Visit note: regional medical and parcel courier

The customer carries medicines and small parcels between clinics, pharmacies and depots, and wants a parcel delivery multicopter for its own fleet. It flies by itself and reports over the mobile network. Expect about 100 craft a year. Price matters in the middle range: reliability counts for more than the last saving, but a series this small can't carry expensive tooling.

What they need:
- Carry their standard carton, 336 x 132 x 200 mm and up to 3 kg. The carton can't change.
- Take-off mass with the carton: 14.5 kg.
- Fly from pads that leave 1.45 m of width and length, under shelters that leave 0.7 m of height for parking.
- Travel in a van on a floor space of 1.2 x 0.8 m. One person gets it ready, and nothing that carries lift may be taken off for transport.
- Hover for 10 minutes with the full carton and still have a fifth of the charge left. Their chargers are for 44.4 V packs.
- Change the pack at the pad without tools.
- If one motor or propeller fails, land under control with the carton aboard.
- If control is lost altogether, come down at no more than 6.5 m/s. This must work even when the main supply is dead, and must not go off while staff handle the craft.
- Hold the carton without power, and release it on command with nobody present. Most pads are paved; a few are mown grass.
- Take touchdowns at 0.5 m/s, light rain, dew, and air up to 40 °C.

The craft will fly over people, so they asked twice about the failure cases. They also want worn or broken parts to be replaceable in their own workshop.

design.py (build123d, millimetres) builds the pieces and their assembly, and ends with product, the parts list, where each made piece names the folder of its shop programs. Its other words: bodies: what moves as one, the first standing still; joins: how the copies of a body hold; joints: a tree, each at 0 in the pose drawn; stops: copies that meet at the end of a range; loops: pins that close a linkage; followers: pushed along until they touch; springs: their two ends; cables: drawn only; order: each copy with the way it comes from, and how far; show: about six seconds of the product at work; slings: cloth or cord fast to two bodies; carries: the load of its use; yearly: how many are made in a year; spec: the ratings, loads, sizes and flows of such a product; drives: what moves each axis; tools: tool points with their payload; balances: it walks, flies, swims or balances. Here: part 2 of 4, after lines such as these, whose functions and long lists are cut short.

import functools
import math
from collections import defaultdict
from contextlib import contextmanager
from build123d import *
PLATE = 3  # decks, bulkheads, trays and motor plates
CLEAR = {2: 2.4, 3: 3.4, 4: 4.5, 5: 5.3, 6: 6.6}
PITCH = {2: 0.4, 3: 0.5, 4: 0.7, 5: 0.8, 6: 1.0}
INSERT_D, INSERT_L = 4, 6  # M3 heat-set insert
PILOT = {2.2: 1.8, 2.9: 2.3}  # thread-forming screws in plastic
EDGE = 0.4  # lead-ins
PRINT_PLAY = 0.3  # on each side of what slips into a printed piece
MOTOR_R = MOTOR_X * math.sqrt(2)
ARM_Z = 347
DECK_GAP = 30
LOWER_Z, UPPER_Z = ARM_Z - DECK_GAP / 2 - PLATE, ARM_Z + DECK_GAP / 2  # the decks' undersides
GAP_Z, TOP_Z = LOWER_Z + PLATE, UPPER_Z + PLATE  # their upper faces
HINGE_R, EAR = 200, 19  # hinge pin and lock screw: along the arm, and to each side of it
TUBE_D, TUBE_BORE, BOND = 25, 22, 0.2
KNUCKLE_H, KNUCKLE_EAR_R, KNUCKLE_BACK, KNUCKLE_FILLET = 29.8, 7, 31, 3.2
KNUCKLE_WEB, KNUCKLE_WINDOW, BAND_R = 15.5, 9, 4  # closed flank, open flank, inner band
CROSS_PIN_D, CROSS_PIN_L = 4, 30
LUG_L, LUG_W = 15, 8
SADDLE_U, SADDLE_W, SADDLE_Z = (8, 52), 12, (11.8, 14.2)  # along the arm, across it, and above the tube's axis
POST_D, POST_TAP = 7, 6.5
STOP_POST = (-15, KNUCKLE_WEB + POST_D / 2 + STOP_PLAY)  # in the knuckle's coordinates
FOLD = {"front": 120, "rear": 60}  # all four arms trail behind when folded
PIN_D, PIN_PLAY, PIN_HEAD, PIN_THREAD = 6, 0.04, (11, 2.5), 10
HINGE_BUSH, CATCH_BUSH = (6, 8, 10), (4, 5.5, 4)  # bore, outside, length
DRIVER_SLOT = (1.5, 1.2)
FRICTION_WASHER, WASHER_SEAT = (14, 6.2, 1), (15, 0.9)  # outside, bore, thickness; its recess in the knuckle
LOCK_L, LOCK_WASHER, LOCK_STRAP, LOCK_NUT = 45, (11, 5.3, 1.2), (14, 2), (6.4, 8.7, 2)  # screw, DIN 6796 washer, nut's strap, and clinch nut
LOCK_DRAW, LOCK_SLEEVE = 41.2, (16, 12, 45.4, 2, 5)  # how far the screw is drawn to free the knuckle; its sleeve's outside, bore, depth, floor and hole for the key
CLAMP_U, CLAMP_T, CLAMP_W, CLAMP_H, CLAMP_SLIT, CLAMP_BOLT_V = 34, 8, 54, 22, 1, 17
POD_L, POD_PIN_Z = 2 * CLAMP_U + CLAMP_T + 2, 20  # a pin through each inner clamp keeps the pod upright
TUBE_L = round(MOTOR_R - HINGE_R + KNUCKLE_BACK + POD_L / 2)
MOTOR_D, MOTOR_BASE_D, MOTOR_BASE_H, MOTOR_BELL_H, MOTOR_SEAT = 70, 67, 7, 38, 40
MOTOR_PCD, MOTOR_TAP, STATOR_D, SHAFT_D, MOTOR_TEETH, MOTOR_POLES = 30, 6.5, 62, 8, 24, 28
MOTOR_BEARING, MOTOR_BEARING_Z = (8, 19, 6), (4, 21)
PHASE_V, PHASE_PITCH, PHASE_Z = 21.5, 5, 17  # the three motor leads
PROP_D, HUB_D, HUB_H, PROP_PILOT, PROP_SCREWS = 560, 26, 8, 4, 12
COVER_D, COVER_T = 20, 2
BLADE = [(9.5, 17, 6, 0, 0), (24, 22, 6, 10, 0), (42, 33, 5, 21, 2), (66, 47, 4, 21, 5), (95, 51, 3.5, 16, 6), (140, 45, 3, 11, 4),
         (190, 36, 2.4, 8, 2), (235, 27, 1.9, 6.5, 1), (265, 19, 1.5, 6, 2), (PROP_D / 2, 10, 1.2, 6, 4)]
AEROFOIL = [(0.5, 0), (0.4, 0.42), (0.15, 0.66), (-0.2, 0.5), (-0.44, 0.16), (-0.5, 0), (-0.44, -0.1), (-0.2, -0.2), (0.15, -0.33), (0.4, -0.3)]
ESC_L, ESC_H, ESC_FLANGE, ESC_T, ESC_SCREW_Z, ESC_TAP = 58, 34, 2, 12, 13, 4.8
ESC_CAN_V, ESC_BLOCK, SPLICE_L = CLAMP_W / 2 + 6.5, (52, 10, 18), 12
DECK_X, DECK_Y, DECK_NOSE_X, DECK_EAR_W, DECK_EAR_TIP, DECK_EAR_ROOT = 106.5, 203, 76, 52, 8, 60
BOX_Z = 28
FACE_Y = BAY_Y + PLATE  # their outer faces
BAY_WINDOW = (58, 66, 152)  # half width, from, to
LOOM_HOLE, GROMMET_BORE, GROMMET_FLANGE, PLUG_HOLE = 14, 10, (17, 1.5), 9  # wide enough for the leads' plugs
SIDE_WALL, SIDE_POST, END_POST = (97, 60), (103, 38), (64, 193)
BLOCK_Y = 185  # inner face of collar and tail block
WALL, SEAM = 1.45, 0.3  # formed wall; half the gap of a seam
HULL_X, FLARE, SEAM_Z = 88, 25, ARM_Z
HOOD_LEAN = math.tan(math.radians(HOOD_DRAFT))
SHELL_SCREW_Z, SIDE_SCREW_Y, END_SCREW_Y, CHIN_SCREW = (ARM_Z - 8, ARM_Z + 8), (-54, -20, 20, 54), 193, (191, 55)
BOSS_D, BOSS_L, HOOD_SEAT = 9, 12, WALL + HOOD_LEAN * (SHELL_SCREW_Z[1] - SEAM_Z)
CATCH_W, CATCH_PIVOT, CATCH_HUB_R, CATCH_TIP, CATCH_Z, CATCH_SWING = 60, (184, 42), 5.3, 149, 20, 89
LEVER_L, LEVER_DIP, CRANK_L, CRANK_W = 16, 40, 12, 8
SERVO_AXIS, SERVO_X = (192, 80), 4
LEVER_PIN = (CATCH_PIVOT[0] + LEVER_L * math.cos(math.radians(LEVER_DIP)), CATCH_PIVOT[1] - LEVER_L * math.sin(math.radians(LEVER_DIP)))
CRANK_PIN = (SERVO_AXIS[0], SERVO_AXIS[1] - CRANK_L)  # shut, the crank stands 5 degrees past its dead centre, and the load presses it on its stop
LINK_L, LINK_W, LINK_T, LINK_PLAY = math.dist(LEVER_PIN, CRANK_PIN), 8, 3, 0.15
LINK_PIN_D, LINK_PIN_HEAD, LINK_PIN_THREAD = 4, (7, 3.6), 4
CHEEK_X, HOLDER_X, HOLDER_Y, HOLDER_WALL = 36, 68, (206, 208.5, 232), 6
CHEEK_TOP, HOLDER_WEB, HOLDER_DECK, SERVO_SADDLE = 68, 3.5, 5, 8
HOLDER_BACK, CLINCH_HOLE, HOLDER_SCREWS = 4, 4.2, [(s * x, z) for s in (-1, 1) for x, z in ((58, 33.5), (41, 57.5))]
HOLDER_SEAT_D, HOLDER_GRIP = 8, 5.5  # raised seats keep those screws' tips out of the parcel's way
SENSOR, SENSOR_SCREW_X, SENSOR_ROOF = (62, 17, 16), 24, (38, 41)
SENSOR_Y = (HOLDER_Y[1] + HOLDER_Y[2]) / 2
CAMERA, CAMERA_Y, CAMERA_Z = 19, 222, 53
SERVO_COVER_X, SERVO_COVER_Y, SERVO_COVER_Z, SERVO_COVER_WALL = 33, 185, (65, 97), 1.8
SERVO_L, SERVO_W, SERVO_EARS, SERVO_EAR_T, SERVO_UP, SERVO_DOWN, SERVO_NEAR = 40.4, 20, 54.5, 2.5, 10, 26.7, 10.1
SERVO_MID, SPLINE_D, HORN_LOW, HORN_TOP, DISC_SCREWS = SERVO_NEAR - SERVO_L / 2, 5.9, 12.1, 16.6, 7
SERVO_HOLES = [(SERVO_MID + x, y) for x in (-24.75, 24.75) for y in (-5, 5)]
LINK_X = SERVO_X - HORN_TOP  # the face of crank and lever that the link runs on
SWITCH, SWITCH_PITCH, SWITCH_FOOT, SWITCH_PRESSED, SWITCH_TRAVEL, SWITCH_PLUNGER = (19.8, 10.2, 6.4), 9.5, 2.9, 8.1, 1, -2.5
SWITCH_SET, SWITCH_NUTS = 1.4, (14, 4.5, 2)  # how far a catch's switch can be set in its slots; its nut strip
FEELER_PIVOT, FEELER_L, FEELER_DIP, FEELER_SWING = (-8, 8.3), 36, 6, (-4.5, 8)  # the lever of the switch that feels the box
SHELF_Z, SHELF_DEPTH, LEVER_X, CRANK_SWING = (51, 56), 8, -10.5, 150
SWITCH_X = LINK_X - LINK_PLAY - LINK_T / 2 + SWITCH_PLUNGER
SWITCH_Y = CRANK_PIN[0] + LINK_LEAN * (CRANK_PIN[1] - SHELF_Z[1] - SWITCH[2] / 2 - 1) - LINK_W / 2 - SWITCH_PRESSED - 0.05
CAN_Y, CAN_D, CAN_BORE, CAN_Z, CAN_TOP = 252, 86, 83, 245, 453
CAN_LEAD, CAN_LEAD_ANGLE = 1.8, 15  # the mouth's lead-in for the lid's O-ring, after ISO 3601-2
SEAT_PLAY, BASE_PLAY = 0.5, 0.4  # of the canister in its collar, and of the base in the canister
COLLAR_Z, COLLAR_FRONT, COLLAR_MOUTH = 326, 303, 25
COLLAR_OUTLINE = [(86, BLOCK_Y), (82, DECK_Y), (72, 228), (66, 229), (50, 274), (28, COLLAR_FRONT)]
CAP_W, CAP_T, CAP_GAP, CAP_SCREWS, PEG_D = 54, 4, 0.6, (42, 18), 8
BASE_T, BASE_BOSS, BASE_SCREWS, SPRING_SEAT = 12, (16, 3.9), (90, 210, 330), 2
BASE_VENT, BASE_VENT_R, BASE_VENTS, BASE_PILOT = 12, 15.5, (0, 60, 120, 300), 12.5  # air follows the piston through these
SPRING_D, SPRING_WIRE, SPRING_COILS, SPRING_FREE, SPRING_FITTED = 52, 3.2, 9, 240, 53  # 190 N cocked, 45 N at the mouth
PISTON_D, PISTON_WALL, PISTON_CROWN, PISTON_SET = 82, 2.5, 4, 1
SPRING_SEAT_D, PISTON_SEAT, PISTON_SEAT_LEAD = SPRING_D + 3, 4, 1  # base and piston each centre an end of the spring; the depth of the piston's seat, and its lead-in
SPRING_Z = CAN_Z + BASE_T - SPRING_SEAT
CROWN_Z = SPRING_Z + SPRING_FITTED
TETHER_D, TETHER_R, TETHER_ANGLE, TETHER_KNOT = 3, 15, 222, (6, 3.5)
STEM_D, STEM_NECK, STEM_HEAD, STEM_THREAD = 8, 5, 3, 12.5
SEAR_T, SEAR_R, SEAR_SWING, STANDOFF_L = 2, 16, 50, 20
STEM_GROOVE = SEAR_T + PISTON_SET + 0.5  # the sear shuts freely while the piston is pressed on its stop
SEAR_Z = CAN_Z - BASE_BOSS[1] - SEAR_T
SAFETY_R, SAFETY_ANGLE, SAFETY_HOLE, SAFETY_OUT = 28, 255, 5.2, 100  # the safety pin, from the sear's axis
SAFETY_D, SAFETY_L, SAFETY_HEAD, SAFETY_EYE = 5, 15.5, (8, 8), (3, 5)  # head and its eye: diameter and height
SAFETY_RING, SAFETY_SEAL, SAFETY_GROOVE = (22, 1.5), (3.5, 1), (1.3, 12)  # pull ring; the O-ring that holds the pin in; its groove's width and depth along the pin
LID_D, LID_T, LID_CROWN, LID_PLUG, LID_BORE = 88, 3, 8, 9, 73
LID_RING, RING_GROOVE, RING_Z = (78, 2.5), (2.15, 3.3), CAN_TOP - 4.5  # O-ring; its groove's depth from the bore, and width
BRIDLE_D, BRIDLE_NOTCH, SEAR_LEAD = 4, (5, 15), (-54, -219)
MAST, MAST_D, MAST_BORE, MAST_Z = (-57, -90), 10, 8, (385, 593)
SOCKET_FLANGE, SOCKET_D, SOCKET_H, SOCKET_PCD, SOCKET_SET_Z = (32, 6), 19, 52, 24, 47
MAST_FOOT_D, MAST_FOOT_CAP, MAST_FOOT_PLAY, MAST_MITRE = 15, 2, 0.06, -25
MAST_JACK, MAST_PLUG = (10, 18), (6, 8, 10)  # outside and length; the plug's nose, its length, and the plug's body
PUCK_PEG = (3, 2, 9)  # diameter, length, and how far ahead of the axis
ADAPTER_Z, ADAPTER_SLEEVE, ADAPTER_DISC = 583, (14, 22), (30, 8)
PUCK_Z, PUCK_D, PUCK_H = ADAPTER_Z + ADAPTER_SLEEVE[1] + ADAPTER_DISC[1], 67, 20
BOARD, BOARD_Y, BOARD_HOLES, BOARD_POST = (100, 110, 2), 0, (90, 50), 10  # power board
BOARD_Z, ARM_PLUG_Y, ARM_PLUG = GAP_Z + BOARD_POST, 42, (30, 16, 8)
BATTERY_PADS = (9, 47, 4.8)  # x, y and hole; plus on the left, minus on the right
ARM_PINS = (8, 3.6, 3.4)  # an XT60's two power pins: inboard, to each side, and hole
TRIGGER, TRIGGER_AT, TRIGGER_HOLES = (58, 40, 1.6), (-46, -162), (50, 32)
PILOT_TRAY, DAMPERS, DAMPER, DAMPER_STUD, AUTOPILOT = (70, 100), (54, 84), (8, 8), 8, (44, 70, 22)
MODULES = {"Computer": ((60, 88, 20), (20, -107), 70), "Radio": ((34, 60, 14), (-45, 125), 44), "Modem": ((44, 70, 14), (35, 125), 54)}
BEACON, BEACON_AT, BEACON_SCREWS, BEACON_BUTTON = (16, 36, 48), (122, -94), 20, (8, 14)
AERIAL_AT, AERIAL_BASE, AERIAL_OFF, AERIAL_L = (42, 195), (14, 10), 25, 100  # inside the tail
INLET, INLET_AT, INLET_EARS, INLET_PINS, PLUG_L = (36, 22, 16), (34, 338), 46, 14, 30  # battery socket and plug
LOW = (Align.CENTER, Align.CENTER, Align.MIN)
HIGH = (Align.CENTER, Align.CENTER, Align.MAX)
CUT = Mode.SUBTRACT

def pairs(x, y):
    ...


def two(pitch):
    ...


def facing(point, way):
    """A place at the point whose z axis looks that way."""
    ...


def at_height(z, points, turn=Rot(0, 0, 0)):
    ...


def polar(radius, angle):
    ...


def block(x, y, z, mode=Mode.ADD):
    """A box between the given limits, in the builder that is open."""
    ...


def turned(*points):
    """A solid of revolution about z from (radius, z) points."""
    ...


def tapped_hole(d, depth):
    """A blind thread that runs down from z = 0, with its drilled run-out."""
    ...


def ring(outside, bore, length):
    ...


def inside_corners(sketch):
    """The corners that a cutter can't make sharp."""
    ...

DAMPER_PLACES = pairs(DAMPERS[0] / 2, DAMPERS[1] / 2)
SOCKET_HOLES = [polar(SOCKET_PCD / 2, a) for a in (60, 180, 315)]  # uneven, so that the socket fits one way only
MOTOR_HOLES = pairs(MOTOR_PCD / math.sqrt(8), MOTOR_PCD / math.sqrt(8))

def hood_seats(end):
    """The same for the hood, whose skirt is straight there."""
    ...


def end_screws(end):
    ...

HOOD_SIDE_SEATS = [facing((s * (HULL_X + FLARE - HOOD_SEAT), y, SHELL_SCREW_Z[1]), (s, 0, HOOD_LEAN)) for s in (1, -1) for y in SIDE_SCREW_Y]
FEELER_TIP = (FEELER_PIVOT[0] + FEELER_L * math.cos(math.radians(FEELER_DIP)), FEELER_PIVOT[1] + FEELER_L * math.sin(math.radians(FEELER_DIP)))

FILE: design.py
def make_side_wall():
    """Closes the gap between the decks, and takes the screws of panel and hood."""
    outside = HULL_X + FLARE - WALL
    with BuildPart() as wall:
        with BuildSketch(Plane.XZ):
            Polygon((SIDE_WALL[0], GAP_Z), (outside - 1.5, GAP_Z), (outside, GAP_Z + 2.5), (outside, SEAM_Z), (outside - 13 * HOOD_LEAN, SEAM_Z + 13), (outside - 2.5, UPPER_Z), (SIDE_WALL[0], UPPER_Z), align=None)
        extrude(amount=SIDE_WALL[1], both=True)
        block((SIDE_WALL[0], outside - 2.5), (-13, 13), (GAP_Z, UPPER_Z), CUT)
        with Locations(*[(SIDE_POST[0], s * SIDE_POST[1], ARM_Z) for s in (-1, 1)]):
            Hole(POST_D / 2 + PRINT_PLAY)
        with Locations(*[facing((outside, y, SHELL_SCREW_Z[0]), (1, 0, 0)) for y in SIDE_SCREW_Y], *HOOD_SIDE_SEATS[:4]):
            Cylinder(PILOT[2.9] / 2, 20, mode=CUT)
    return wall.part


def shell_bosses(seats):
    """Bosses with inserts behind the shell's screws, in the builder that is open."""
    with Locations(*[seat * Pos(0, 0, -0.1) for seat in seats]):
        Cylinder(BOSS_D / 2, BOSS_L, align=HIGH)
        Cylinder(INSERT_D / 2, INSERT_L + 2.5, align=HIGH, mode=CUT)


def make_tail_block():  # carries the battery socket, tail cover and hood
    half = [(x - 3, y) for x, y in COLLAR_OUTLINE[:2]]
    with BuildPart() as tail:
        with BuildSketch(Plane.XY.offset(GAP_Z)):
            Polygon(*half, *[(-x, y) for x, y in reversed(half)], align=None)
            with Locations(*[(s * END_POST[0], END_POST[1]) for s in (-1, 1)]):
                Circle(POST_D / 2 + PRINT_PLAY, mode=CUT)
            with Locations((-25, (BLOCK_Y + DECK_Y) / 2)):
                RectangleRounded(60, 12, 3, mode=CUT)
        extrude(amount=DECK_GAP)
        with Locations((INLET_AT[0], DECK_Y, GAP_Z)):  # the socket's leads pass under it
            Box(INLET_PINS + 10, 2 * DECK_GAP, INLET_AT[1] + 5 - GAP_Z, align=LOW, mode=CUT)
        with Locations(*[facing((INLET_AT[0] + s * INLET_EARS / 2, DECK_Y, INLET_AT[1]), (0, 1, 0)) for s in (-1, 1)]):
            Cylinder(PILOT[2.9] / 2, 10, align=HIGH, mode=CUT)
        shell_bosses(end_screws("rear")[:2] + hood_seats("rear"))
    return tail.part


def make_autopilot_tray():
    with BuildPart() as tray:
        with BuildSketch():
            RectangleRounded(*PILOT_TRAY, 8)
            with Locations(*DAMPER_PLACES):
                Circle(CLEAR[3] / 2, mode=CUT)
        extrude(amount=PLATE)
    return tray.part


def circuit_board(size, holes, leads=()):
    with BuildPart() as board:
        with BuildSketch():
            RectangleRounded(size[0], size[1], 2)
            with GridLocations(*holes, 2, 2):
                Circle(3.2 / 2, mode=CUT)
            for places, d in leads:
                with Locations(*places):
                    Circle(d / 2, mode=CUT)
        extrude(amount=size[2])
    return board.part


def make_power_board():
    pins = [(x, y + s * ARM_PINS[1]) for x, y in pairs((BOARD[0] - ARM_PLUG[0]) / 2 - ARM_PINS[0], ARM_PLUG_Y) for s in (-1, 1)]
    return circuit_board(BOARD, BOARD_HOLES, [(pins, ARM_PINS[2]), ([(s * BATTERY_PADS[0], BATTERY_PADS[1]) for s in (-1, 1)], BATTERY_PADS[2])])


def make_trigger_board():
    return circuit_board(TRIGGER, TRIGGER_HOLES)


# ---------------------------------------------------------------- Arms

BAND_U = BAND_R - KNUCKLE_BACK
POD_PIN_AT = MOTOR_R - CLAMP_U - HINGE_R + KNUCKLE_BACK  # from the tube's root


def knuckle(fold):
    """Two bands round the tube. The closed flank meets the stop post when spread, the lug when folded."""
    reach = math.hypot(STOP_POST[0], STOP_POST[1] - EAR)
    lug = math.degrees(math.atan2(STOP_POST[1] - EAR, STOP_POST[0]) - math.asin((LUG_W + POST_D) / 2 / reach)) - fold
    with BuildPart() as part:
        with BuildSketch() as plan:
            SlotCenterToCenter(2 * EAR, 2 * KNUCKLE_EAR_R, rotation=90)
            with Locations((-KNUCKLE_BACK, -KNUCKLE_WINDOW)):
                Rectangle(KNUCKLE_BACK, KNUCKLE_WINDOW + KNUCKLE_WEB, align=(Align.MIN, Align.MIN))
            with Locations((BAND_U, -EAR / 2)):
                SlotCenterToCenter(EAR, 2 * BAND_R, rotation=90)
            with Locations(Pos(0, EAR) * Rot(0, 0, lug) * Pos(LUG_L / 2, 0)):
                SlotCenterToCenter(LUG_L, LUG_W)
            fillet(inside_corners(plan), KNUCKLE_FILLET)
            with Locations((0, EAR)):
                Circle(HINGE_BUSH[1] / 2, mode=CUT)
            with Locations((0, -EAR)):
                Circle(CLEAR[5] / 2, mode=CUT)
        extrude(amount=KNUCKLE_H / 2, both=True)
        with Locations(*[facing((0, EAR, s * KNUCKLE_H / 2), (0, 0, s)) for s in (-1, 1)]):  # for the friction washers
            Cylinder(WASHER_SEAT[0] / 2, WASHER_SEAT[1], align=HIGH, mode=CUT)
        with Locations(facing((0, 0, 0), (1, 0, 0))):
            Cylinder((TUBE_D + BOND) / 2, 3 * KNUCKLE_BACK, mode=CUT)
        with Locations(facing((BAND_U, 0, 0), (0, 1, 0))):
            Cylinder(CROSS_PIN_D / 2, 4 * EAR, mode=CUT)
    return part.part


def make_front_knuckle():
    return knuckle(FOLD["front"])


def make_rear_knuckle():
    return knuckle(FOLD["rear"])


def make_arm_tube():
    with BuildPart() as tube:
        add(ring(TUBE_D, TUBE_BORE, TUBE_L))
        with Locations(facing((0, 0, BAND_R), (0, 1, 0))):
            Cylinder(CROSS_PIN_D / 2, 2 * TUBE_D, mode=CUT)
        with Locations(facing((0, 0, POD_PIN_AT), (1, 0, 0))):
            Cylinder(3 / 2, 2 * TUBE_D, mode=CUT)
    return tube.part


def make_arm_saddle():
    """Bonded on top of the tube, which it keeps from chafing on the upper deck as the arm folds."""
    with BuildPart() as saddle:
        block(SADDLE_U, (-SADDLE_W / 2, SADDLE_W / 2), SADDLE_Z)
        fillet(saddle.edges().filter_by(Axis.Z), 1.5)
        Cylinder((TUBE_D + BOND) / 2, 3 * SADDLE_U[1], rotation=(0, 90, 0), mode=CUT)
    return saddle.part


def shoulder_pin_profile(head, d, length, thread, thread_l):
    """(radius, z) of a slotted pin whose head bears on z = 0: shoulder, relief and thread."""
    relief, r, end = 2 * PITCH[thread], thread / 2 - 0.65 * PITCH[thread], -length - thread_l
    return [(0, head[1]), (head[0] / 2 - EDGE, head[1]), (head[0] / 2, head[1] - EDGE), (head[0] / 2, 0), (d / 2, 0), (d / 2, -length), (r, -length),
            (r, -length - relief), (thread / 2, -length - relief), (thread / 2, end + EDGE), (thread / 2 - EDGE, end), (0, end)]


HINGE_PIN = (PIN_HEAD, PIN_D - PIN_PLAY, LOCK_STRAP[1] + DECK_GAP + 2 * PLATE - 1, 5, PIN_THREAD + 1)
LINK_PIN = (LINK_PIN_HEAD, LINK_PIN_D - PIN_PLAY, LINK_T + 2 * LINK_PLAY, 3, LINK_PIN_THREAD)


def shoulder_pin(sizes):
    head = sizes[0]
    with BuildPart() as pin:
        add(turned(*shoulder_pin_profile(*sizes)))
        with Locations((0, 0, head[1])):
            Box(2 * head[0], DRIVER_SLOT[0], DRIVER_SLOT[1], align=HIGH, mode=CUT)
    return pin.part


def make_hinge_pin():
    return shoulder_pin(HINGE_PIN)


def make_lock_strap():
    """Lies under the hinge pin's head, and holds the lock screw's nut in its place and against turning."""
    with BuildPart() as strap:
        with BuildSketch():
            SlotCenterToCenter(2 * EAR, LOCK_STRAP[0], rotation=90)
            with Locations((0, EAR)):
                Circle((PIN_D + 0.2) / 2, mode=CUT)
            with Locations((0, -EAR)):
                Circle(LOCK_NUT[0] / 2, mode=CUT)
        extrude(amount=LOCK_STRAP[1])
    return strap.part


def make_lock_sleeve():
    """Bonded under the lower deck, it keeps the drawn lock screw on the craft; the key passes through its floor."""
    outside, bore, depth, floor, key = LOCK_SLEEVE
    return turned((bore / 2, 0), (outside / 2, 0), (outside / 2, depth + floor), (key / 2, depth + floor), (key / 2, depth), (bore / 2, depth))


def make_clamp_half():
    with BuildPart() as clamp:
        with BuildSketch(Plane.YZ) as outline:
            with Locations((0, CLAMP_SLIT / 2)):
                Rectangle(CLAMP_W, CLAMP_H - CLAMP_SLIT / 2, align=(Align.CENTER, Align.MIN))
            chamfer(outline.vertices().group_by(Axis.Y)[0], 3)
            Circle(TUBE_D / 2, mode=CUT)
        extrude(amount=CLAMP_T / 2, both=True)
        with Locations((0, -CLAMP_BOLT_V), (0, CLAMP_BOLT_V)):
            Cylinder(CLEAR[3] / 2, CLAMP_H, align=LOW, mode=CUT)
        Cylinder(3 / 2, CLAMP_H, align=LOW, mode=CUT)
        with Locations(*[facing((0, s * CLAMP_W / 2, ESC_SCREW_Z), (0, s, 0)) for s in (-1, 1)]):
            add(tapped_hole(3, ESC_TAP), mode=CUT)
    return clamp.part


def make_motor_plate():
    with BuildPart() as plate:
        with BuildSketch():
            RectangleRounded(POD_L, CLAMP_W, 4)
            Circle(7, mode=CUT)
            with Locations(*MOTOR_HOLES):
                Circle(CLEAR[4] / 2, mode=CUT)
            with Locations(*pairs(CLAMP_U, CLAMP_BOLT_V)):
                Circle(CLEAR[3] / 2, mode=CUT)
            with Locations((0, -PHASE_V), (0, PHASE_V)):
                SlotCenterToCenter(3 * PHASE_PITCH, 5, mode=CUT)
        extrude(amount=PLATE)
    return plate.part


def make_propeller_cover():
    with BuildPart() as cover:
        Cylinder(COVER_D / 2, COVER_T, align=LOW)
        Hole(PROP_PILOT / 2)
        with Locations((-PROP_SCREWS / 2, 0), (PROP_SCREWS / 2, 0)):
            Hole(3.2 / 2)
    return cover.part


# ---------------------------------------------------------------- Parcel catches

ACROSS = Plane(origin=(0, 0, 0), x_dir=(0, -1, 0), z_dir=(-1, 0, 0))  # sketches as (distance from the middle, z); offsets run toward -x
CATCH_SEATS = [facing((s * CATCH_W / 2, -CATCH_PIVOT[0], CATCH_PIVOT[1]), (s, 0, 0)) for s in (-1, 1)]


def make_catch():
    pivot, heel = CATCH_PIVOT, CATCH_PIVOT[0] + 4
    with BuildPart() as catch:
        with BuildSketch(ACROSS) as profile:
            Polygon((CATCH_TIP, BOX_Z), (CATCH_TIP, BOX_Z - 3), (CATCH_TIP + 10, CATCH_Z), (heel, CATCH_Z), (heel, pivot[1]), (FACE_Y + 2.5, pivot[1]), (FACE_Y + 2.5, BOX_Z), align=None)
            fillet(profile.vertices().sort_by_distance((heel, CATCH_Z))[0], 4)
            fillet(profile.vertices().sort_by_distance((FACE_Y + 2.5, BOX_Z))[0], 1.5)
            with Locations(pivot):
                Circle(CATCH_HUB_R)
        extrude(amount=CATCH_W / 2, both=True)
        with BuildSketch(ACROSS.offset(-CATCH_W / 2)):  # the lever
            with Locations(Pos(*pivot) * Rot(0, 0, -LEVER_DIP) * Pos(LEVER_L / 2, 0)):
                SlotCenterToCenter(LEVER_L, 9.5)
        extrude(amount=CATCH_W / 2 - LEVER_X)
        with Locations(facing((LINK_X, -LEVER_PIN[0], LEVER_PIN[1]), (-1, 0, 0))):
            Cylinder(4, 3, align=HIGH)
            Cylinder(INSERT_D / 2, INSERT_L + 1.5, align=HIGH, mode=CUT)
        with Locations(facing((0, -pivot[0], pivot[1]), (1, 0, 0))):
            Cylinder(CATCH_BUSH[0] / 2 + PRINT_PLAY, CATCH_W, mode=CUT)
        with Locations(*CATCH_SEATS):  # each bush lies between a shoulder and the holder's cheek
            Cylinder(CATCH_BUSH[1] / 2, CATCH_BUSH[2], align=HIGH, mode=CUT)
            with Locations((0, 0, -CATCH_BUSH[2])):
                Cone(CATCH_BUSH[1] / 2 - 1, CATCH_BUSH[1] / 2, 1, align=HIGH, mode=CUT)
    return catch.part


CLIP_GROOVE, CLIP_AT = (3.2, 0.65), CHEEK_X + 0.05  # DIN 6799 3.2


def catch_pin_profile():
    r, neck, groove, end = (CATCH_BUSH[0] - PIN_PLAY) / 2, CLIP_GROOVE[0] / 2, CLIP_AT + CLIP_GROOVE[1], CHEEK_X + 2.5
    half = [(0, end), (r - EDGE, end), (r, end - EDGE), (r, groove), (neck, groove), (neck, CLIP_AT), (r, CLIP_AT)]
    return half + [(x, -z) for x, z in reversed(half)]


def make_catch_pin():
    with BuildPart() as pin:
        add(turned(*catch_pin_profile()))
    return pin.part


def make_catch_link():
    with BuildPart() as link:
        with BuildSketch():
            with Locations((LINK_L / 2, 0)):
                SlotCenterToCenter(LINK_L, LINK_W)
            with Locations((0, 0), (LINK_L, 0)):
                Circle(LINK_PIN_D / 2, mode=CUT)
        extrude(amount=LINK_T)
    return link.part


def make_link_pin():
    return shoulder_pin(LINK_PIN)


SERVO_PLACE = Plane(origin=(SERVO_X, -SERVO_AXIS[0], SERVO_AXIS[1]), x_dir=(0, 1, 0), z_dir=(-1, 0, 0)).location
SWITCH_PLACE = Pos(SWITCH_X, -SWITCH_Y, SHELF_Z[1]) * Rot(0, 0, 180)
CAMERA_SCREWS = [(-CAMERA_Y, CAMERA_Z + s * 5) for s in (-1, 1)]
COVER_SCREW = (SERVO_X + HOLDER_WALL / 2, -HOLDER_Y[2], SERVO_AXIS[1])


def catch_holder(end):
    """A box of two cheeks, a web and a deck that carries the catch and its servo, with a downward bay for a sensor; drawn at the front for both ends."""
    slot, wall = CATCH_W / 2 + 0.5, (SERVO_X, SERVO_X + HOLDER_WALL)
    seats = [Rot(0, 0, 180 * (end == "rear")) * seat for seat in end_screws(end)[2:]]
    with BuildPart() as holder:
        with BuildSketch(Plane.XY.offset(CATCH_Z)):  # floor
            Polygon((-HOLDER_X, -FACE_Y), (-CHEEK_X, -HOLDER_Y[0]), (CHEEK_X, -HOLDER_Y[0]), (HOLDER_X, -FACE_Y), align=None)
        extrude(amount=5)
        block((-CHEEK_X, CHEEK_X), (-FACE_Y, -HOLDER_Y[1] - HOLDER_WEB), (CATCH_Z, CHEEK_TOP))  # cheeks and web
        block((-CHEEK_X, CHEEK_X), (-HOLDER_Y[1], -HOLDER_Y[2]), (CATCH_Z, SENSOR_ROOF[1]))  # sensor bay
        for s in (-1, 1):
            block((s * slot, s * (HOLDER_X - 2)), (-FACE_Y, -FACE_Y - HOLDER_BACK), (CATCH_Z + 5, BAY_WINDOW[1] - 3))  # back
            block((s * (HOLDER_X - 8), s * (HOLDER_X - 2)), (-FACE_Y, -CHIN_SCREW[0] - 4), (CHIN_SCREW[1] - 6, BAY_WINDOW[1] - 3))  # reaches the shell's boss
        block((-slot, slot), (-FACE_Y + 1, -HOLDER_Y[1]), (0, CHEEK_TOP), CUT)
        block((wall[0], slot), (-FACE_Y, -HOLDER_Y[1]), (CHEEK_TOP - HOLDER_DECK, CHEEK_TOP))  # deck
        block((slot - SERVO_SADDLE, slot), (-SERVO_COVER_Y, -HOLDER_Y[1] - HOLDER_WEB), (CHEEK_TOP, SERVO_AXIS[1] - SERVO_W / 2))  # the link's push presses the servo's tail on this saddle
        with Locations(facing((-CHEEK_X, -CRANK_PIN[0], CRANK_PIN[1]), (-1, 0, 0))):  # lets the crank's pin in
            Cylinder(LINK_PIN_HEAD[0] / 2 + 0.75, CHEEK_X - slot, align=HIGH, mode=CUT)
        block((-slot - 2, slot + 2), (-FACE_Y, -FACE_Y - SHELF_DEPTH), SHELF_Z)  # shelf for the switch
        block((SWITCH_X + SWITCH[0] / 2 + 0.5, slot + 2), (-FACE_Y, -FACE_Y - SHELF_DEPTH), (SHELF_Z[1], CRANK_PIN[1] + 1.5))
        block((LINK_X + 1, -3), (1 - FACE_Y - SHELF_DEPTH, CRANK_W / 2 - CRANK_PIN[0]), (CRANK_PIN[1] - 3, CRANK_PIN[1] + 1.5))  # the crank's stop
        block(wall, (-FACE_Y + 3.5, -HOLDER_Y[2]), (BAY_WINDOW[1] + 0.5, SERVO_COVER_Z[1] - SERVO_COVER_WALL))  # servo wall
        block(wall, (-FACE_Y - 4, -HOLDER_Y[2]), (SERVO_COVER_Z[0] - 2, BAY_WINDOW[1] + 1))
        block(wall, (-HOLDER_Y[1], -HOLDER_Y[2]), (SENSOR_ROOF[1], BAY_WINDOW[1]))
        with Locations(SERVO_PLACE):
            with Locations((SERVO_MID, 0)):
                Box(SERVO_L + 0.6, SERVO_W + 0.6, HOLDER_WALL, align=HIGH, mode=CUT)
            with Locations((SERVO_NEAR, 0)):  # lets the servo's lead through
                Box(7, 5, HOLDER_WALL, align=HIGH, mode=CUT)
            with Locations(*SERVO_HOLES):
                Cylinder(PILOT[2.9] / 2, HOLDER_WALL, align=HIGH, mode=CUT)
        with BuildSketch(Plane.XY.offset(SHELF_Z[0])):
            with Locations(*[(SWITCH_X + s * SWITCH_PITCH / 2, -SWITCH_Y) for s in (-1, 1)]):
                SlotCenterToCenter(SWITCH_SET, CLEAR[2], rotation=90)
        extrude(amount=SHELF_Z[1] - SHELF_Z[0], mode=CUT)
        with Locations(facing(COVER_SCREW, (0, -1, 0))):
            Cylinder(PILOT[2.9] / 2, 10, align=HIGH, mode=CUT)
        with Locations((0, -SENSOR_Y, SENSOR_ROOF[0])):
            Box(SENSOR[0] + 2, SENSOR[1] + 1.5, DECK_GAP, align=HIGH, mode=CUT)
            with Locations((-SENSOR_SCREW_X, 0), (SENSOR_SCREW_X, 0)):
                Cylinder(CLEAR[3] / 2, 8, mode=CUT)
            with Locations((SENSOR_SCREW_X - 8.5, 0)):
                Cylinder(PLUG_HOLE / 2, 2 * (SENSOR_ROOF[1] - SENSOR_ROOF[0]), mode=CUT)
        with Locations(facing((0, -CATCH_PIVOT[0], CATCH_PIVOT[1]), (1, 0, 0))):
            Cylinder(CATCH_BUSH[0] / 2, 2 * CHEEK_X, mode=CUT)
        with Locations(*[facing((x, -FACE_Y, z), (0, 1, 0)) for x, z in HOLDER_SCREWS]):
            Cylinder(HOLDER_SEAT_D / 2, HOLDER_GRIP, align=HIGH)
            Cylinder(CLEAR[3] / 2, HOLDER_GRIP, align=HIGH, mode=CUT)
        if end == "front":
            with Locations(*[facing((wall[1], y, z), (1, 0, 0)) for y, z in CAMERA_SCREWS]):
                Cylinder(CLEAR[2] / 2, HOLDER_WALL, align=HIGH, mode=CUT)
        shell_bosses(seats)
    return holder.part


def make_front_holder():
    return catch_holder("front")


def make_rear_holder():
    return catch_holder("rear")


def make_nut_strip():  # takes both screws of a catch's switch
    with BuildPart() as strip:
        with BuildSketch():
            RectangleRounded(*SWITCH_NUTS[:2], 1)
            with GridLocations(SWITCH_PITCH, 1, 2, 1):
                Circle(2 / 2, mode=CUT)
        extrude(amount=SWITCH_NUTS[2])
    return strip.part


def make_servo_cover():
    front, t = HOLDER_Y[2] + SERVO_COVER_WALL, SERVO_COVER_WALL
    with BuildPart() as cover:
        with BuildSketch(Plane.XZ.offset(SERVO_COVER_Y)) as outline:
            with Locations((0, SERVO_COVER_Z[0])):
                Rectangle(2 * SERVO_COVER_X, SERVO_COVER_Z[1] - SERVO_COVER_Z[0], align=(Align.CENTER, Align.MIN))
            fillet(outline.vertices().group_by(Axis.Y)[-1], 6)
        extrude(amount=front - SERVO_COVER_Y)
        offset(amount=-t, openings=[cover.faces().sort_by(Axis.Y)[-1], cover.faces().sort_by(Axis.Z)[0]], kind=Kind.INTERSECTION)
        block((-CHEEK_X, CHEEK_X), (-FACE_Y, -HOLDER_Y[1] - HOLDER_WEB - PRINT_PLAY), (CATCH_Z, CHEEK_TOP + PRINT_PLAY), CUT)  # lies over the cheeks
        with Locations(facing(COVER_SCREW, (0, -1, 0))):
            Cylinder(3.2 / 2, 4 * t, mode=CUT)
    return cover.part


# ---------------------------------------------------------------- Parachute

CAP_Z = (COLLAR_Z + UPPER_Z) / 2
CAN_PEG = facing((0, -CAN_D / 2, CAP_Z), (0, -1, 0))
CAP_SEATS = [facing((x, -COLLAR_FRONT, CAP_Z + z), (0, -1, 0)) for x, z in pairs(CAP_SCREWS[0] / 2, CAP_SCREWS[1] / 2)]


def make_collar():
    """Sits between the decks and wraps the canister, which the cap presses to the back of its seat."""
    half = [(x, -y) for x, y in reversed(COLLAR_OUTLINE)]
    with BuildPart() as collar:
        with BuildSketch(Plane.XY.offset(COLLAR_Z)):
            Polygon(*half, *[(-x, y) for x, y in reversed(half)], align=None)
            with Locations((0, -CAN_Y - SEAT_PLAY / 2)):
                Circle((CAN_D + SEAT_PLAY) / 2, mode=CUT)
            with Locations((0, -COLLAR_FRONT)):
                Rectangle(COLLAR_MOUTH, 30, mode=CUT)
            with Locations(*[(s * END_POST[0], -END_POST[1]) for s in (-1, 1)]):
                Circle(POST_D / 2 + PRINT_PLAY, mode=CUT)
        extrude(amount=UPPER_Z - COLLAR_Z)
        block((-DECK_X, DECK_X), (0, -DECK_Y - 0.5), (0, GAP_Z), CUT)
        with BuildSketch(Plane.XY.offset(COLLAR_Z)) as pockets:  # from below
            for s in (-1, 1):
                Polygon(*[(s * x, y) for x, y in ((24, -208), (48, -232), (49.5, -260), (62, -226), (70, -224), (75, -208))][::s], align=None)
            fillet(pockets.vertices(), 2)
        extrude(amount=UPPER_Z - COLLAR_Z - 3, mode=CUT)
        with BuildSketch(Plane.XY.offset(COLLAR_Z)):
            with Locations((-28, -END_POST[1] - 2), (28, -END_POST[1] - 2)):
                RectangleRounded(52, 13, 3)
        extrude(amount=UPPER_Z - COLLAR_Z, mode=CUT)
        with Locations((*SEAR_LEAD, ARM_Z)):  # the sear servo's lead passes here
            Cylinder(4.5, 2 * DECK_GAP, mode=CUT)
        with Locations(*CAP_SEATS):
            Cylinder(PILOT[2.9] / 2, 9.5, align=HIGH, mode=CUT)
        shell_bosses(end_screws("front")[:2] + hood_seats("front"))
    return collar.part


def make_collar_cap():
    """Its saddle presses on the canister before its flanges reach the collar."""
    face, heights = COLLAR_FRONT + CAP_GAP, (COLLAR_Z + 1, UPPER_Z - 1)
    with BuildPart() as cap:
        block((-CAP_W / 2, CAP_W / 2), (-face, -face - CAP_T), heights)
        chamfer(cap.edges().filter_by(Axis.Z).group_by(Axis.Y)[0], 2)
        block((1 - COLLAR_MOUTH / 2, COLLAR_MOUTH / 2 - 1), (-face, -CAN_Y - CAN_D / 2 + 4), heights)
        block((-2, 2), (-face, -face - CAP_T - 3), heights)  # rib
        with Locations((0, -CAN_Y, CAP_Z)):
            Cylinder(CAN_D / 2, 2 * DECK_GAP, mode=CUT)
        with Locations(Pos(0, -CAN_Y) * CAN_PEG):  # takes the launch's recoil
            Cylinder(PEG_D / 2 - 0.1, 2.4)
        with Locations(*CAP_SEATS):
            Cylinder(CLEAR[3] / 2, 4 * CAP_T, mode=CUT)
    return cap.part


BASE_SCREW_SEATS = [Rot(0, 0, a) * facing((CAN_D / 2, 0, CAN_Z + BASE_T / 2 - 1), (1, 0, 0)) for a in BASE_SCREWS]
BASE_PILOTS = [seat * Pos(0, 0, (CAN_BORE - BASE_PLAY - CAN_D) / 2) for seat in BASE_SCREW_SEATS]
STANDOFFS = [(SEAR_R + x, y) for x, y in SERVO_HOLES]

TETHER_AT, SAFETY_AT = polar(TETHER_R, TETHER_ANGLE), tuple(Vector(SEAR_R, 0) + Vector(polar(SAFETY_R, SAFETY_ANGLE)))[:2]
BASE_HOLES = [(TETHER_AT, CLEAR[3]), (SAFETY_AT, SAFETY_HOLE)] + [(polar(BASE_VENT_R, a), BASE_VENT) for a in BASE_VENTS]
CAN_MOUTH_R = CAN_BORE / 2 + CAN_LEAD * math.tan(math.radians(CAN_LEAD_ANGLE))


def make_canister():
    """One smooth bore from the base to the mouth."""
    with BuildPart() as tube:
        with Locations((0, 0, CAN_Z)):
            add(ring(CAN_D, CAN_BORE, CAN_TOP - CAN_Z))
        with Locations((0, 0, CAN_TOP)):  # leads the lid's greased O-ring in
            Cone(CAN_BORE / 2, CAN_MOUTH_R, CAN_LEAD, align=HIGH, mode=CUT)
        with Locations(*BASE_SCREW_SEATS):
            Cylinder(3 / 2, 8, mode=CUT)
        with Locations(CAN_PEG):
            Cylinder(PEG_D / 2, 8, mode=CUT)
        with BuildSketch(Plane.XZ):  # the bridle leaves here, under the lid's eave
            with Locations((0, CAN_TOP)):
                SlotOverall(2 * BRIDLE_NOTCH[1], BRIDLE_NOTCH[0], rotation=90)
        extrude(amount=-CAN_D, mode=CUT)
    return tube.part


def canister_base_profile():
    r, top, boss, seat, bore = (CAN_BORE - BASE_PLAY) / 2, CAN_Z + BASE_T, CAN_Z - BASE_BOSS[1], SPRING_SEAT_D / 2, STEM_D / 2 + 0.25
    return [(bore, boss), (BASE_BOSS[0] / 2, boss), (BASE_BOSS[0] / 2, CAN_Z), (r, CAN_Z), (r, top - 1), (r - 1, top), (seat, top), (seat, SPRING_Z), (bore + 1.5, SPRING_Z), (bore, SPRING_Z - 1.5)]


def make_canister_base():
    with BuildPart() as base:
        add(turned(*canister_base_profile()))
        with Locations(*BASE_PILOTS):
            Cylinder(PILOT[2.9] / 2, BASE_PILOT, align=HIGH, mode=CUT)
        for place, d in BASE_HOLES:
            with Locations((*place, CAN_Z)):
                Cylinder(d / 2, BASE_T, align=LOW, mode=CUT)
        with Locations(*[facing((x, y, CAN_Z), (0, 0, -1)) for x, y in STANDOFFS]):
            Cylinder(3 / 2, 2 * BASE_T + 2, mode=CUT)
    return base.part


def piston_profile():
    r, low, top = PISTON_D / 2, CAN_Z + BASE_T + PISTON_SET, CROWN_Z + PISTON_CROWN
    seat, rim = SPRING_SEAT_D / 2, CROWN_Z - PISTON_SEAT
    crown = [(CLEAR[5] / 2, CROWN_Z), (seat, CROWN_Z), (seat, rim + PISTON_SEAT_LEAD), (seat + PISTON_SEAT_LEAD, rim), (r - PISTON_WALL, rim)]
    return [*crown, (r - PISTON_WALL, low), (r - EDGE, low), (r, low + EDGE), (r, top - EDGE), (r - EDGE, top), (CLEAR[5] / 2, top)]


def make_piston():
    with BuildPart() as piston:
        add(turned(*piston_profile()))
        with Locations((*TETHER_AT, CROWN_Z)):
            Cylinder(CLEAR[3] / 2, PISTON_CROWN, align=LOW, mode=CUT)
    return piston.part


def stem_profile():
    r, neck, root, low, top = STEM_D / 2, STEM_NECK / 2, 5 / 2 - 0.65 * PITCH[5], SEAR_Z - STEM_HEAD, CROWN_Z + STEM_THREAD
    return [(0, low), (r - 1, low), (r, low + 1), (r, SEAR_Z), (neck, SEAR_Z), (neck, SEAR_Z + STEM_GROOVE), (r, SEAR_Z + STEM_GROOVE), (r, CROWN_Z),
            (root, CROWN_Z), (root, CROWN_Z + 1.6), (5 / 2, CROWN_Z + 1.6), (5 / 2, top - EDGE), (5 / 2 - EDGE, top), (0, top)]


def make_piston_stem():
    with BuildPart() as stem:
        add(turned(*stem_profile()))
    return stem.part


def safety_pin_profile():
    r, root, (head, top), (width, at) = SAFETY_D / 2, SAFETY_SEAL[0] / 2, SAFETY_HEAD, SAFETY_GROOVE
    groove = [(r, -at - width / 2), (root, -at - width / 2), (root, width / 2 - at), (r, width / 2 - at)]
    return [(0, -SAFETY_L), (r - 1, -SAFETY_L), (r, 1 - SAFETY_L), *groove, (r, 0), (head / 2, 0), (head / 2, top - EDGE), (head / 2 - EDGE, top), (0, top)]


def make_safety_pin():
    """Locks the sear to the canister's base while the craft is handled."""
    with BuildPart() as pin:
        add(turned(*safety_pin_profile()))
        with Locations(facing((0, 0, SAFETY_EYE[1]), (1, 0, 0))):
            Cylinder(SAFETY_EYE[0] / 2, SAFETY_HEAD[0], mode=CUT)
    return pin.part


def make_sear():
    """A fork about the servo's axis that lies in the stem's groove, under the canister's base, with a tail for the safety pin."""
    jaw = STEM_NECK / 2 + 0.25
    with BuildPart() as sear:
        with BuildSketch() as outline:
            Circle(DISC_SCREWS + 3.6)
            Polygon((0, 5), (-SEAR_R - 7, 5), (-SEAR_R - 7, -8), (0, -8), align=None)
            fillet(outline.vertices().group_by(Axis.X)[0], 1.5)
            with Locations(Rot(0, 0, SAFETY_ANGLE) * Pos(SAFETY_R / 2, 0)):
                SlotCenterToCenter(SAFETY_R, 2 * SAFETY_D + 1)
            with Locations(polar(SAFETY_R, SAFETY_ANGLE)):
                Circle((SAFETY_D + 1) / 2, mode=CUT)
            with Locations((-SEAR_R, 0)):
                Circle(jaw, mode=CUT)
                Polygon((-jaw, 0), (jaw, 0), (jaw + 1.2, 6), (-jaw, 6), align=None, mode=CUT)
            with Locations((0, -DISC_SCREWS), (0, DISC_SCREWS)):
                Circle(3.2 / 2, mode=CUT)
        extrude(amount=SEAR_T)
    return sear.part


def make_launch_spring():
    return ring(SPRING_D, SPRING_D - 2 * SPRING_WIRE, SPRING_FITTED)


def make_canister_lid():
    """Closed on top, and held by the friction of its O-ring: about 40 N against the spring's 190 N."""
    plug, root, low, high = CAN_BORE / 2 - PRINT_PLAY, CAN_BORE / 2 - RING_GROOVE[0], RING_Z - RING_GROOVE[1] / 2, RING_Z + RING_GROOVE[1] / 2
    with BuildPart() as lid:
        add(turned((LID_BORE / 2, CAN_TOP), (LID_BORE / 2, CAN_TOP - LID_PLUG), (plug - 0.8, CAN_TOP - LID_PLUG), (plug, CAN_TOP - LID_PLUG + 1.5),
                   (plug, low), (root, low), (root, high), (plug, high), (plug, CAN_TOP),
                   (LID_D / 2, CAN_TOP), (LID_D / 2, CAN_TOP + LID_CROWN - 1.5), (LID_D / 2 - 1.5, CAN_TOP + LID_CROWN), (0, CAN_TOP + LID_CROWN), (0, CAN_TOP)))
        with BuildSketch(Plane.XZ):  # the crown steps down toward the left side
            Polygon((2, CAN_TOP + LID_CROWN + 1), (9, CAN_TOP + LID_T + 1), (LID_D, CAN_TOP + LID_T + 1), (LID_D, CAN_TOP + LID_CROWN + 1), align=None)
        extrude(amount=LID_D, both=True, mode=CUT)
        for x, y, drop in (((-LID_D, 0), (-20, 6), 12), ((-9, 9), (0, LID_D), LID_PLUG)):  # a finger tab down the canister's side; an eave over the bridle's notch
            with BuildPart(mode=Mode.PRIVATE) as tab:
                add(turned((CAN_D / 2 + 0.3, CAN_TOP - drop), (LID_D / 2 + 1.2, CAN_TOP - drop), (LID_D / 2 + 1.2, CAN_TOP + LID_T), (CAN_D / 2 + 0.3, CAN_TOP + LID_T)))
                block(x, y, (CAN_Z, CAN_TOP + LID_T), Mode.INTERSECT)
            add(tab.part)
    return lid.part


# ---------------------------------------------------------------- Mast

MAST_SCREW = facing((0, SOCKET_D / 2, TOP_Z + SOCKET_SET_Z), (0, 1, 0))  # draws the foot against the socket's wall, and gives the compass its heading
MAST_END = Plane(origin=(0, 0, MAST_Z[1]), z_dir=(-math.tan(math.radians(MAST_MITRE)), 0, 1))  # the slant clocks the adapter


def mast_socket_profile():
    seat, bore, jack, top, flange = MAST_Z[0] - 0.5, MAST_FOOT_D / 2, (MAST_JACK[0] + BOND) / 2, TOP_Z + SOCKET_H, TOP_Z + SOCKET_FLANGE[1]
    return [(jack, TOP_Z), (SOCKET_FLANGE[0] / 2, TOP_Z), (SOCKET_FLANGE[0] / 2, flange), (SOCKET_D / 2, flange), (SOCKET_D / 2, top - EDGE),
            (SOCKET_D / 2 - EDGE, top), (bore + EDGE, top), (bore, top - EDGE), (bore, seat), (jack, seat)]


def make_mast_socket():
    with BuildPart() as socket:
        add(turned(*mast_socket_profile()))
        with Locations(*at_height(TOP_Z, SOCKET_HOLES)):
            Cylinder(3 / 2, SOCKET_FLANGE[1], align=LOW, mode=CUT)
        with Locations(MAST_SCREW):
            Cylinder(3.2 / 2, SOCKET_D / 2, align=HIGH, mode=CUT)
    return socket.part


def mast_foot_profile():
    r, bore, cap = (MAST_FOOT_D - MAST_FOOT_PLAY) / 2, (MAST_D + BOND) / 2, TOP_Z + SOCKET_H
    return [(bore, MAST_Z[0]), (r - 1, MAST_Z[0]), (r, MAST_Z[0] + 1), (r, cap), (SOCKET_D / 2, cap), (SOCKET_D / 2, cap + MAST_FOOT_CAP), (bore, cap + MAST_FOOT_CAP)]


def make_mast_foot():  # bonded on the tube, which no screw presses
    with BuildPart() as foot:
        add(turned(*mast_foot_profile()))
        with Locations(MAST_SCREW):
            Cylinder(3 / 2, SOCKET_D / 2, align=HIGH, mode=CUT)
    return foot.part


def make_mast():
    with BuildPart() as mast:
        with Locations((0, 0, MAST_Z[0])):
            add(ring(MAST_D, MAST_BORE, MAST_Z[1] + MAST_D - MAST_Z[0]))
        split(bisect_by=MAST_END, keep=Keep.BOTTOM)
        with Locations(MAST_SCREW):  # the screw's tip clocks the tube
            Cylinder(3.2 / 2, SOCKET_D / 2, align=HIGH, mode=CUT)
    return mast.part


def make_mast_adapter():
    sleeve, disc, bore, neck = ADAPTER_SLEEVE, ADAPTER_DISC, MAST_D / 2 + PRINT_PLAY, ADAPTER_Z + ADAPTER_SLEEVE[1]
    with BuildPart() as seat:
        with Locations((0, 0, ADAPTER_Z)):
            Cylinder(bore, sleeve[1], align=LOW)
        split(bisect_by=MAST_END, keep=Keep.BOTTOM)
    with BuildPart() as adapter:
        add(turned((bore + EDGE, ADAPTER_Z), (sleeve[0] / 2, ADAPTER_Z), (sleeve[0] / 2, neck), (disc[0] / 2 - 2, neck), (disc[0] / 2, neck + 2), (disc[0] / 2, PUCK_Z),
                   (0, PUCK_Z), (0, neck), (MAST_BORE / 2, neck), (MAST_BORE / 2, ADAPTER_Z + EDGE), (bore, ADAPTER_Z + EDGE)))
        add(seat.part, mode=CUT)
        with BuildSketch(Plane.YZ):  # the puck's lead enters here, before its plug is soldered on
            with Locations((0, MAST_Z[1] + 7)):
                SlotOverall(9, 4.5, rotation=90)
        extrude(amount=sleeve[0], mode=CUT)
        with Locations((0, -PUCK_PEG[2], PUCK_Z)):
            Cylinder(PUCK_PEG[0] / 2 + PRINT_PLAY, PUCK_PEG[1] + 0.5, align=HIGH, mode=CUT)
    return adapter.part


# ---------------------------------------------------------------- Bought units

def make_motor_base():
    low = MOTOR_BEARING_Z
    with BuildPart() as base:
        add(turned((6.5, 0), (MOTOR_BASE_D / 2 - 3, 0), (MOTOR_BASE_D / 2, 3), (MOTOR_BASE_D / 2, MOTOR_BASE_H), (12, MOTOR_BASE_H), (12, low[1] + MOTOR_BEARING[2]),
                   (MOTOR_BEARING[1] / 2, low[1] + MOTOR_BEARING[2]), (MOTOR_BEARING[1] / 2, low[1]), (8, low[1]), (8, low[0] + MOTOR_BEARING[2]),
                   (MOTOR_BEARING[1] / 2, low[0] + MOTOR_BEARING[2]), (MOTOR_BEARING[1] / 2, 0.5), (6.5, 0.5)))
        with Locations(*MOTOR_HOLES):
            Cylinder(4 / 2, MOTOR_TAP, align=LOW, mode=CUT)
    return base.part


def make_motor_windings():
    with BuildPart() as stator:
        with BuildSketch(Plane.XY.offset(MOTOR_BASE_H + 3.5)):
            Circle(STATOR_D / 2 - 11)
            with PolarLocations(STATOR_D / 2 - 6.2, MOTOR_TEETH):
                Rectangle(12, 4.6)
            Circle(12, mode=CUT)
        extrude(amount=17)
    return stator.part


def make_motor_bell():
    r, low, roof = MOTOR_D / 2, MOTOR_BASE_H + 0.6, MOTOR_BELL_H - 2.5
    with BuildPart() as bell:
        add(turned((0, 1.5), (5.5, 1.5), (5.5, MOTOR_BEARING_Z[0] - 0.05), (SHAFT_D / 2 - 0.02, MOTOR_BEARING_Z[0] - 0.05), (SHAFT_D / 2 - 0.02, 27.05), (5.5, 27.05), (5.5, 29), (11, 29),
                   (11, roof), (r - 4, roof), (r - 1.8, roof - 2.2), (r - 1.8, low), (r, low), (r, MOTOR_BELL_H - 3), (r - 2.5, MOTOR_BELL_H), (HUB_D / 2 + 1, MOTOR_BELL_H),
                   (HUB_D / 2 - 1, MOTOR_SEAT), (PROP_PILOT / 2, MOTOR_SEAT), (PROP_PILOT / 2, MOTOR_SEAT + 5), (0, MOTOR_SEAT + 5)))
        with BuildSketch(Plane.XY.offset(MOTOR_BASE_H + 4)):  # magnets
            with PolarLocations(r - 2.4, MOTOR_POLES):
                Rectangle(2, 5.6)
        extrude(amount=16)
        with BuildSketch(Plane.XY.offset(roof)):  # cooling slots
            for k in range(6):
                SlotArc(CenterArc((0, 0), r - 10, 60 * k + 12, 36, mode=Mode.PRIVATE), 5)
        extrude(amount=3, mode=CUT)
        with Locations(*[(s * PROP_SCREWS / 2, 0, MOTOR_SEAT) for s in (-1, 1)]):
            Cylinder(3 / 2, 7.5, align=HIGH, mode=CUT)
    return bell.part


def make_motor_bearing():
    return ring(MOTOR_BEARING[1], MOTOR_BEARING[0], MOTOR_BEARING[2])


@functools.cache
def make_anticlockwise_propeller():
    sections = []
    for r, chord, thick, pitch, trail in BLADE:
        plane = Plane(origin=(r, -trail, 0), x_dir=(0, math.cos(math.radians(pitch)), math.sin(math.radians(pitch))), z_dir=(1, 0, 0))
        points = [plane.from_local_coords((c * chord, (t - 0.16) * thick)) for c, t in AEROFOIL]
        sections.append(Wire([Edge.make_spline(points, periodic=True, parameters=[0, 0.6, 1.8, 3.4, 4.6, 5, 5.4, 6.6, 8.2, 9.4, 10])]))
    blade = Solid.make_loft(sections)
    with BuildPart() as propeller:
        Cylinder(HUB_D / 2 + 1, HUB_H)
        with PolarLocations(0, 2):
            add(blade)
        Cylinder(PROP_PILOT / 2 + 0.03, HUB_H, mode=CUT)
        with Locations((-PROP_SCREWS / 2, 0), (PROP_SCREWS / 2, 0)):
            Cylinder(3.2 / 2, HUB_H, mode=CUT)
    return propeller.part


def make_clockwise_propeller():
    return mirror(make_anticlockwise_propeller(), Plane.XZ)


def make_speed_controller():
    """In the pod's coordinates: a potted board between the clamps, under a finned cover."""
    v = CLAMP_W / 2
    with BuildPart() as esc:
        block((-CLAMP_U - 4, CLAMP_U + 4), (v, v + ESC_FLANGE), (-ESC_H / 2, ESC_H / 2))
        block((-ESC_BLOCK[0] / 2, ESC_BLOCK[0] / 2), (v - ESC_BLOCK[1], v), (-ESC_BLOCK[2] / 2, ESC_BLOCK[2] / 2))
        block((-ESC_L / 2, ESC_L / 2), (v + ESC_FLANGE, v + ESC_T), (-ESC_H / 2, ESC_H / 2))
        with Locations((0, v + ESC_T, 0)):
            with GridLocations(7, 1, 7, 1):
                Box(4, 6, ESC_H, mode=CUT)
        with Locations(*[facing((u, v, z), (0, 1, 0)) for u, z in pairs(CLAMP_U, ESC_SCREW_Z)]):
            Cylinder(CLEAR[3] / 2, ESC_FLANGE, align=LOW, mode=CUT)
    return esc.part


def make_controller_capacitors():
    with BuildPart() as cans:
        block((ESC_L / 2, ESC_L / 2 + 1), (ESC_CAN_V - 2, ESC_CAN_V + 2), (-6, 6))
        with Locations(*[facing((ESC_L / 2, ESC_CAN_V, z), (1, 0, 0)) for z in (-5.6, 5.6)]):
            Cylinder(4, 12, align=LOW)
    return cans.part


def make_splice():
    with BuildPart() as splice:
        Cylinder((TUBE_BORE - BOND) / 2, SPLICE_L, align=HIGH)
    return splice.part


def make_servo_case():
    with BuildPart() as case:
        with BuildSketch(Plane.XY.offset(-SERVO_DOWN)):
            with Locations((SERVO_MID, 0)):
                RectangleRounded(SERVO_L, SERVO_W, 1)
        extrude(amount=SERVO_DOWN + SERVO_UP)
        with BuildSketch():
            with Locations((SERVO_MID, 0)):
                RectangleRounded(SERVO_EARS, SERVO_W, 1.6)
            with Locations(*SERVO_HOLES):
                Circle(2.2, mode=CUT)
        extrude(amount=SERVO_EAR_T)
        with Locations((0, 0, SERVO_UP)):
            Cylinder(6.5, 1.6, align=LOW)
            with Locations((-8, 0)):
                Cylinder(5, 1.6, align=LOW)
            Cylinder(SPLINE_D / 2 + 0.05, 4, mode=CUT)
    return case.part


def make_servo_output():
    return turned((0, SERVO_UP - 1.95), (SPLINE_D / 2, SERVO_UP - 1.95), (SPLINE_D / 2, HORN_TOP - 1.2), (0, HORN_TOP - 1.2))


def make_servo_crank():
    with BuildPart() as horn:
        with BuildSketch(Plane.XY.offset(HORN_LOW)):
            Circle(5)
            with Locations((0, CRANK_L / 2)):
                SlotCenterToCenter(CRANK_L, CRANK_W, rotation=90)
            with Locations((0, CRANK_L)):
                Circle(3 / 2, mode=CUT)
        extrude(amount=HORN_TOP - HORN_LOW)
        Cylinder(SPLINE_D / 2, HORN_TOP - 1.2, align=LOW, mode=CUT)
    return horn.part


def make_servo_disc():
    with BuildPart() as horn:
        with BuildSketch(Plane.XY.offset(HORN_LOW)):
            Circle(DISC_SCREWS + 3)
            with Locations((0, -DISC_SCREWS), (0, DISC_SCREWS)):
                Circle(3 / 2, mode=CUT)
        extrude(amount=HORN_TOP - HORN_LOW)
        Cylinder(SPLINE_D / 2, HORN_TOP - 1.2, align=LOW, mode=CUT)
    return horn.part


def microswitch(lever):
    with BuildPart() as switch:
        block((-SWITCH[0] / 2, SWITCH[0] / 2), (-SWITCH_FOOT, SWITCH[1] - SWITCH_FOOT), (0, SWITCH[2]))
        if lever:
            for z in ((0, 1.1), (SWITCH[2] - 1.1, SWITCH[2])):
                block((FEELER_PIVOT[0] - 1.5, FEELER_PIVOT[0] + 1.5), (0, FEELER_PIVOT[1] + 1.2), z)
            with Locations(FEELER_PIVOT):
                Cylinder(0.55, SWITCH[2], align=LOW, mode=CUT)
        else:
            with Locations(facing((SWITCH_PLUNGER, SWITCH_PRESSED, SWITCH[2] / 2), (0, 1, 0))):
                Cylinder(1.05, 4.2, align=HIGH, mode=CUT)
        with Locations((-SWITCH_PITCH / 2, 0), (SWITCH_PITCH / 2, 0)):
            Cylinder(2.35 / 2, SWITCH[2], align=LOW, mode=CUT)
    return switch.part


def make_switch_lever():
    """As the box holds it."""
    with BuildPart() as lever:
        with BuildSketch(Plane.XY.offset(1.2)):
            with Locations(Pos(*FEELER_PIVOT) * Rot(0, 0, FEELER_DIP)):
                Rectangle(FEELER_L, 0.4, align=(Align.MIN, Align.CENTER))
            with Locations(FEELER_TIP):
                Circle(1)
        extrude(amount=SWITCH[2] - 2.4)
        with Locations(FEELER_PIVOT):
            Cylinder(0.5, SWITCH[2], align=LOW)
    return lever.part


def make_switch_plunger():
    """As pressed."""
    with BuildPart() as plunger:
        with Locations(facing((SWITCH_PLUNGER, SWITCH_PRESSED, SWITCH[2] / 2), (0, 1, 0))):
            Cylinder(1, 4, align=HIGH)
    return plunger.part


def module(size, holes=(), radius=3, depth=6.5):
    """A cased unit that stands on z = 0, with tapped M3 holes in its underside."""
    with BuildPart() as case:
        with BuildSketch():
            RectangleRounded(size[0], size[1], radius)
        extrude(amount=size[2])
        fillet(case.edges().group_by(Axis.Z)[-1], radius * 0.6)
        for hole in holes:
            with Locations(hole):
                Cylinder(3 / 2, depth, align=LOW, mode=CUT)
    return case.part


def cased_module(name):
    size, _, pitch = MODULES[name]
    return module(size, two(pitch))


def make_beacon():
    with BuildPart() as beacon:
        add(module(BEACON, two(BEACON_SCREWS), 5))
        with BuildSketch(Plane.XY.offset(BEACON[2])):  # its button
            SlotOverall(BEACON_BUTTON[1], BEACON_BUTTON[0], rotation=90)
        extrude(amount=0.6)
    return beacon.part


def make_aerial():
    with BuildPart() as aerial:
        add(module((AERIAL_BASE[0], *AERIAL_BASE), [(0, 0)], 2))
        with Locations((0, 0, AERIAL_BASE[1])):
            Cylinder(4.5, AERIAL_OFF + 5 - AERIAL_BASE[1], align=LOW)
        with Locations(facing((0, 0, AERIAL_OFF), (0, 1, 0))):
            Cone(4, 3, AERIAL_L, align=LOW)
    return aerial.part


def make_downward_sensor():
    with BuildPart() as sensor:
        add(module(SENSOR, [(y, x) for x, y in two(2 * SENSOR_SCREW_X)], 2))
        with Locations(*[(s * SENSOR[0] / 4, 0, SENSOR[2]) for s in (-1, 1)]):
            Cylinder(6.5, 1.5, align=LOW)
    return sensor.part


def make_nose_camera():
    with BuildPart() as camera:
        Box(CAMERA, CAMERA, CAMERA)
        chamfer(camera.edges().filter_by(Axis.Y), 1.5)
        with Locations(facing((0, -CAMERA / 2, 0), (0, -1, 0))):
            add(turned((0, 0), (5, 0), (5, 3), (7, 4), (7, 9), (5, 9), (0, 10.5)))
        with Locations(*[facing((CAMERA / 2, 0, z - CAMERA_Z), (1, 0, 0)) for _, z in CAMERA_SCREWS]):
            Cylinder(2 / 2, 5, align=HIGH, mode=CUT)
    return camera.part


def make_puck():
    r = PUCK_D / 2
    with BuildPart() as puck:
        with BuildSketch(Plane.XZ) as profile:
            Polygon((0, 0), (14, 0), (17, 5), (r, 7), (r, PUCK_H - 3), (r - 12, PUCK_H), (0, PUCK_H), align=None)
            fillet(profile.vertices().group_by(Axis.X)[-1], 3)
        revolve(axis=Axis.Z)
        with Locations(*[(s * (r - 4), 0, 8) for s in (-1, 1)]):
            Cylinder(4, 6, align=HIGH, mode=CUT)
        with Locations((0, -PUCK_PEG[2])):
            Cylinder(PUCK_PEG[0] / 2, PUCK_PEG[1], align=HIGH)
    return puck.part


def make_puck_lamp():
    return turned((0, 0), (4, 0), (4, -2.5), (2.5, -4), (0, -4.4))


def make_mast_plug():  # keyed by its flat
    nose, length, body = MAST_PLUG
    with BuildPart() as plug:
        add(turned((0, -length), (nose / 2 - 0.6, -length), (nose / 2, 0.6 - length), (nose / 2, 0), ((MAST_BORE - BOND) / 2, 0), ((MAST_BORE - BOND) / 2, body), (0, body)))
        block((-nose, nose), (nose / 2 - 0.8, nose), (-length, 0), CUT)
    return plug.part


def make_mast_jack():
    with BuildPart() as jack:
        Cylinder(MAST_JACK[0] / 2, MAST_JACK[1], align=HIGH)
        with BuildSketch():
            Circle(MAST_PLUG[0] / 2 + 0.1)
            with Locations((0, MAST_PLUG[0] / 2 - 0.7)):
                Rectangle(MAST_PLUG[0], 2, align=(Align.CENTER, Align.MIN), mode=CUT)
        extrude(amount=-MAST_PLUG[1] - 0.5, mode=CUT)
    return jack.part
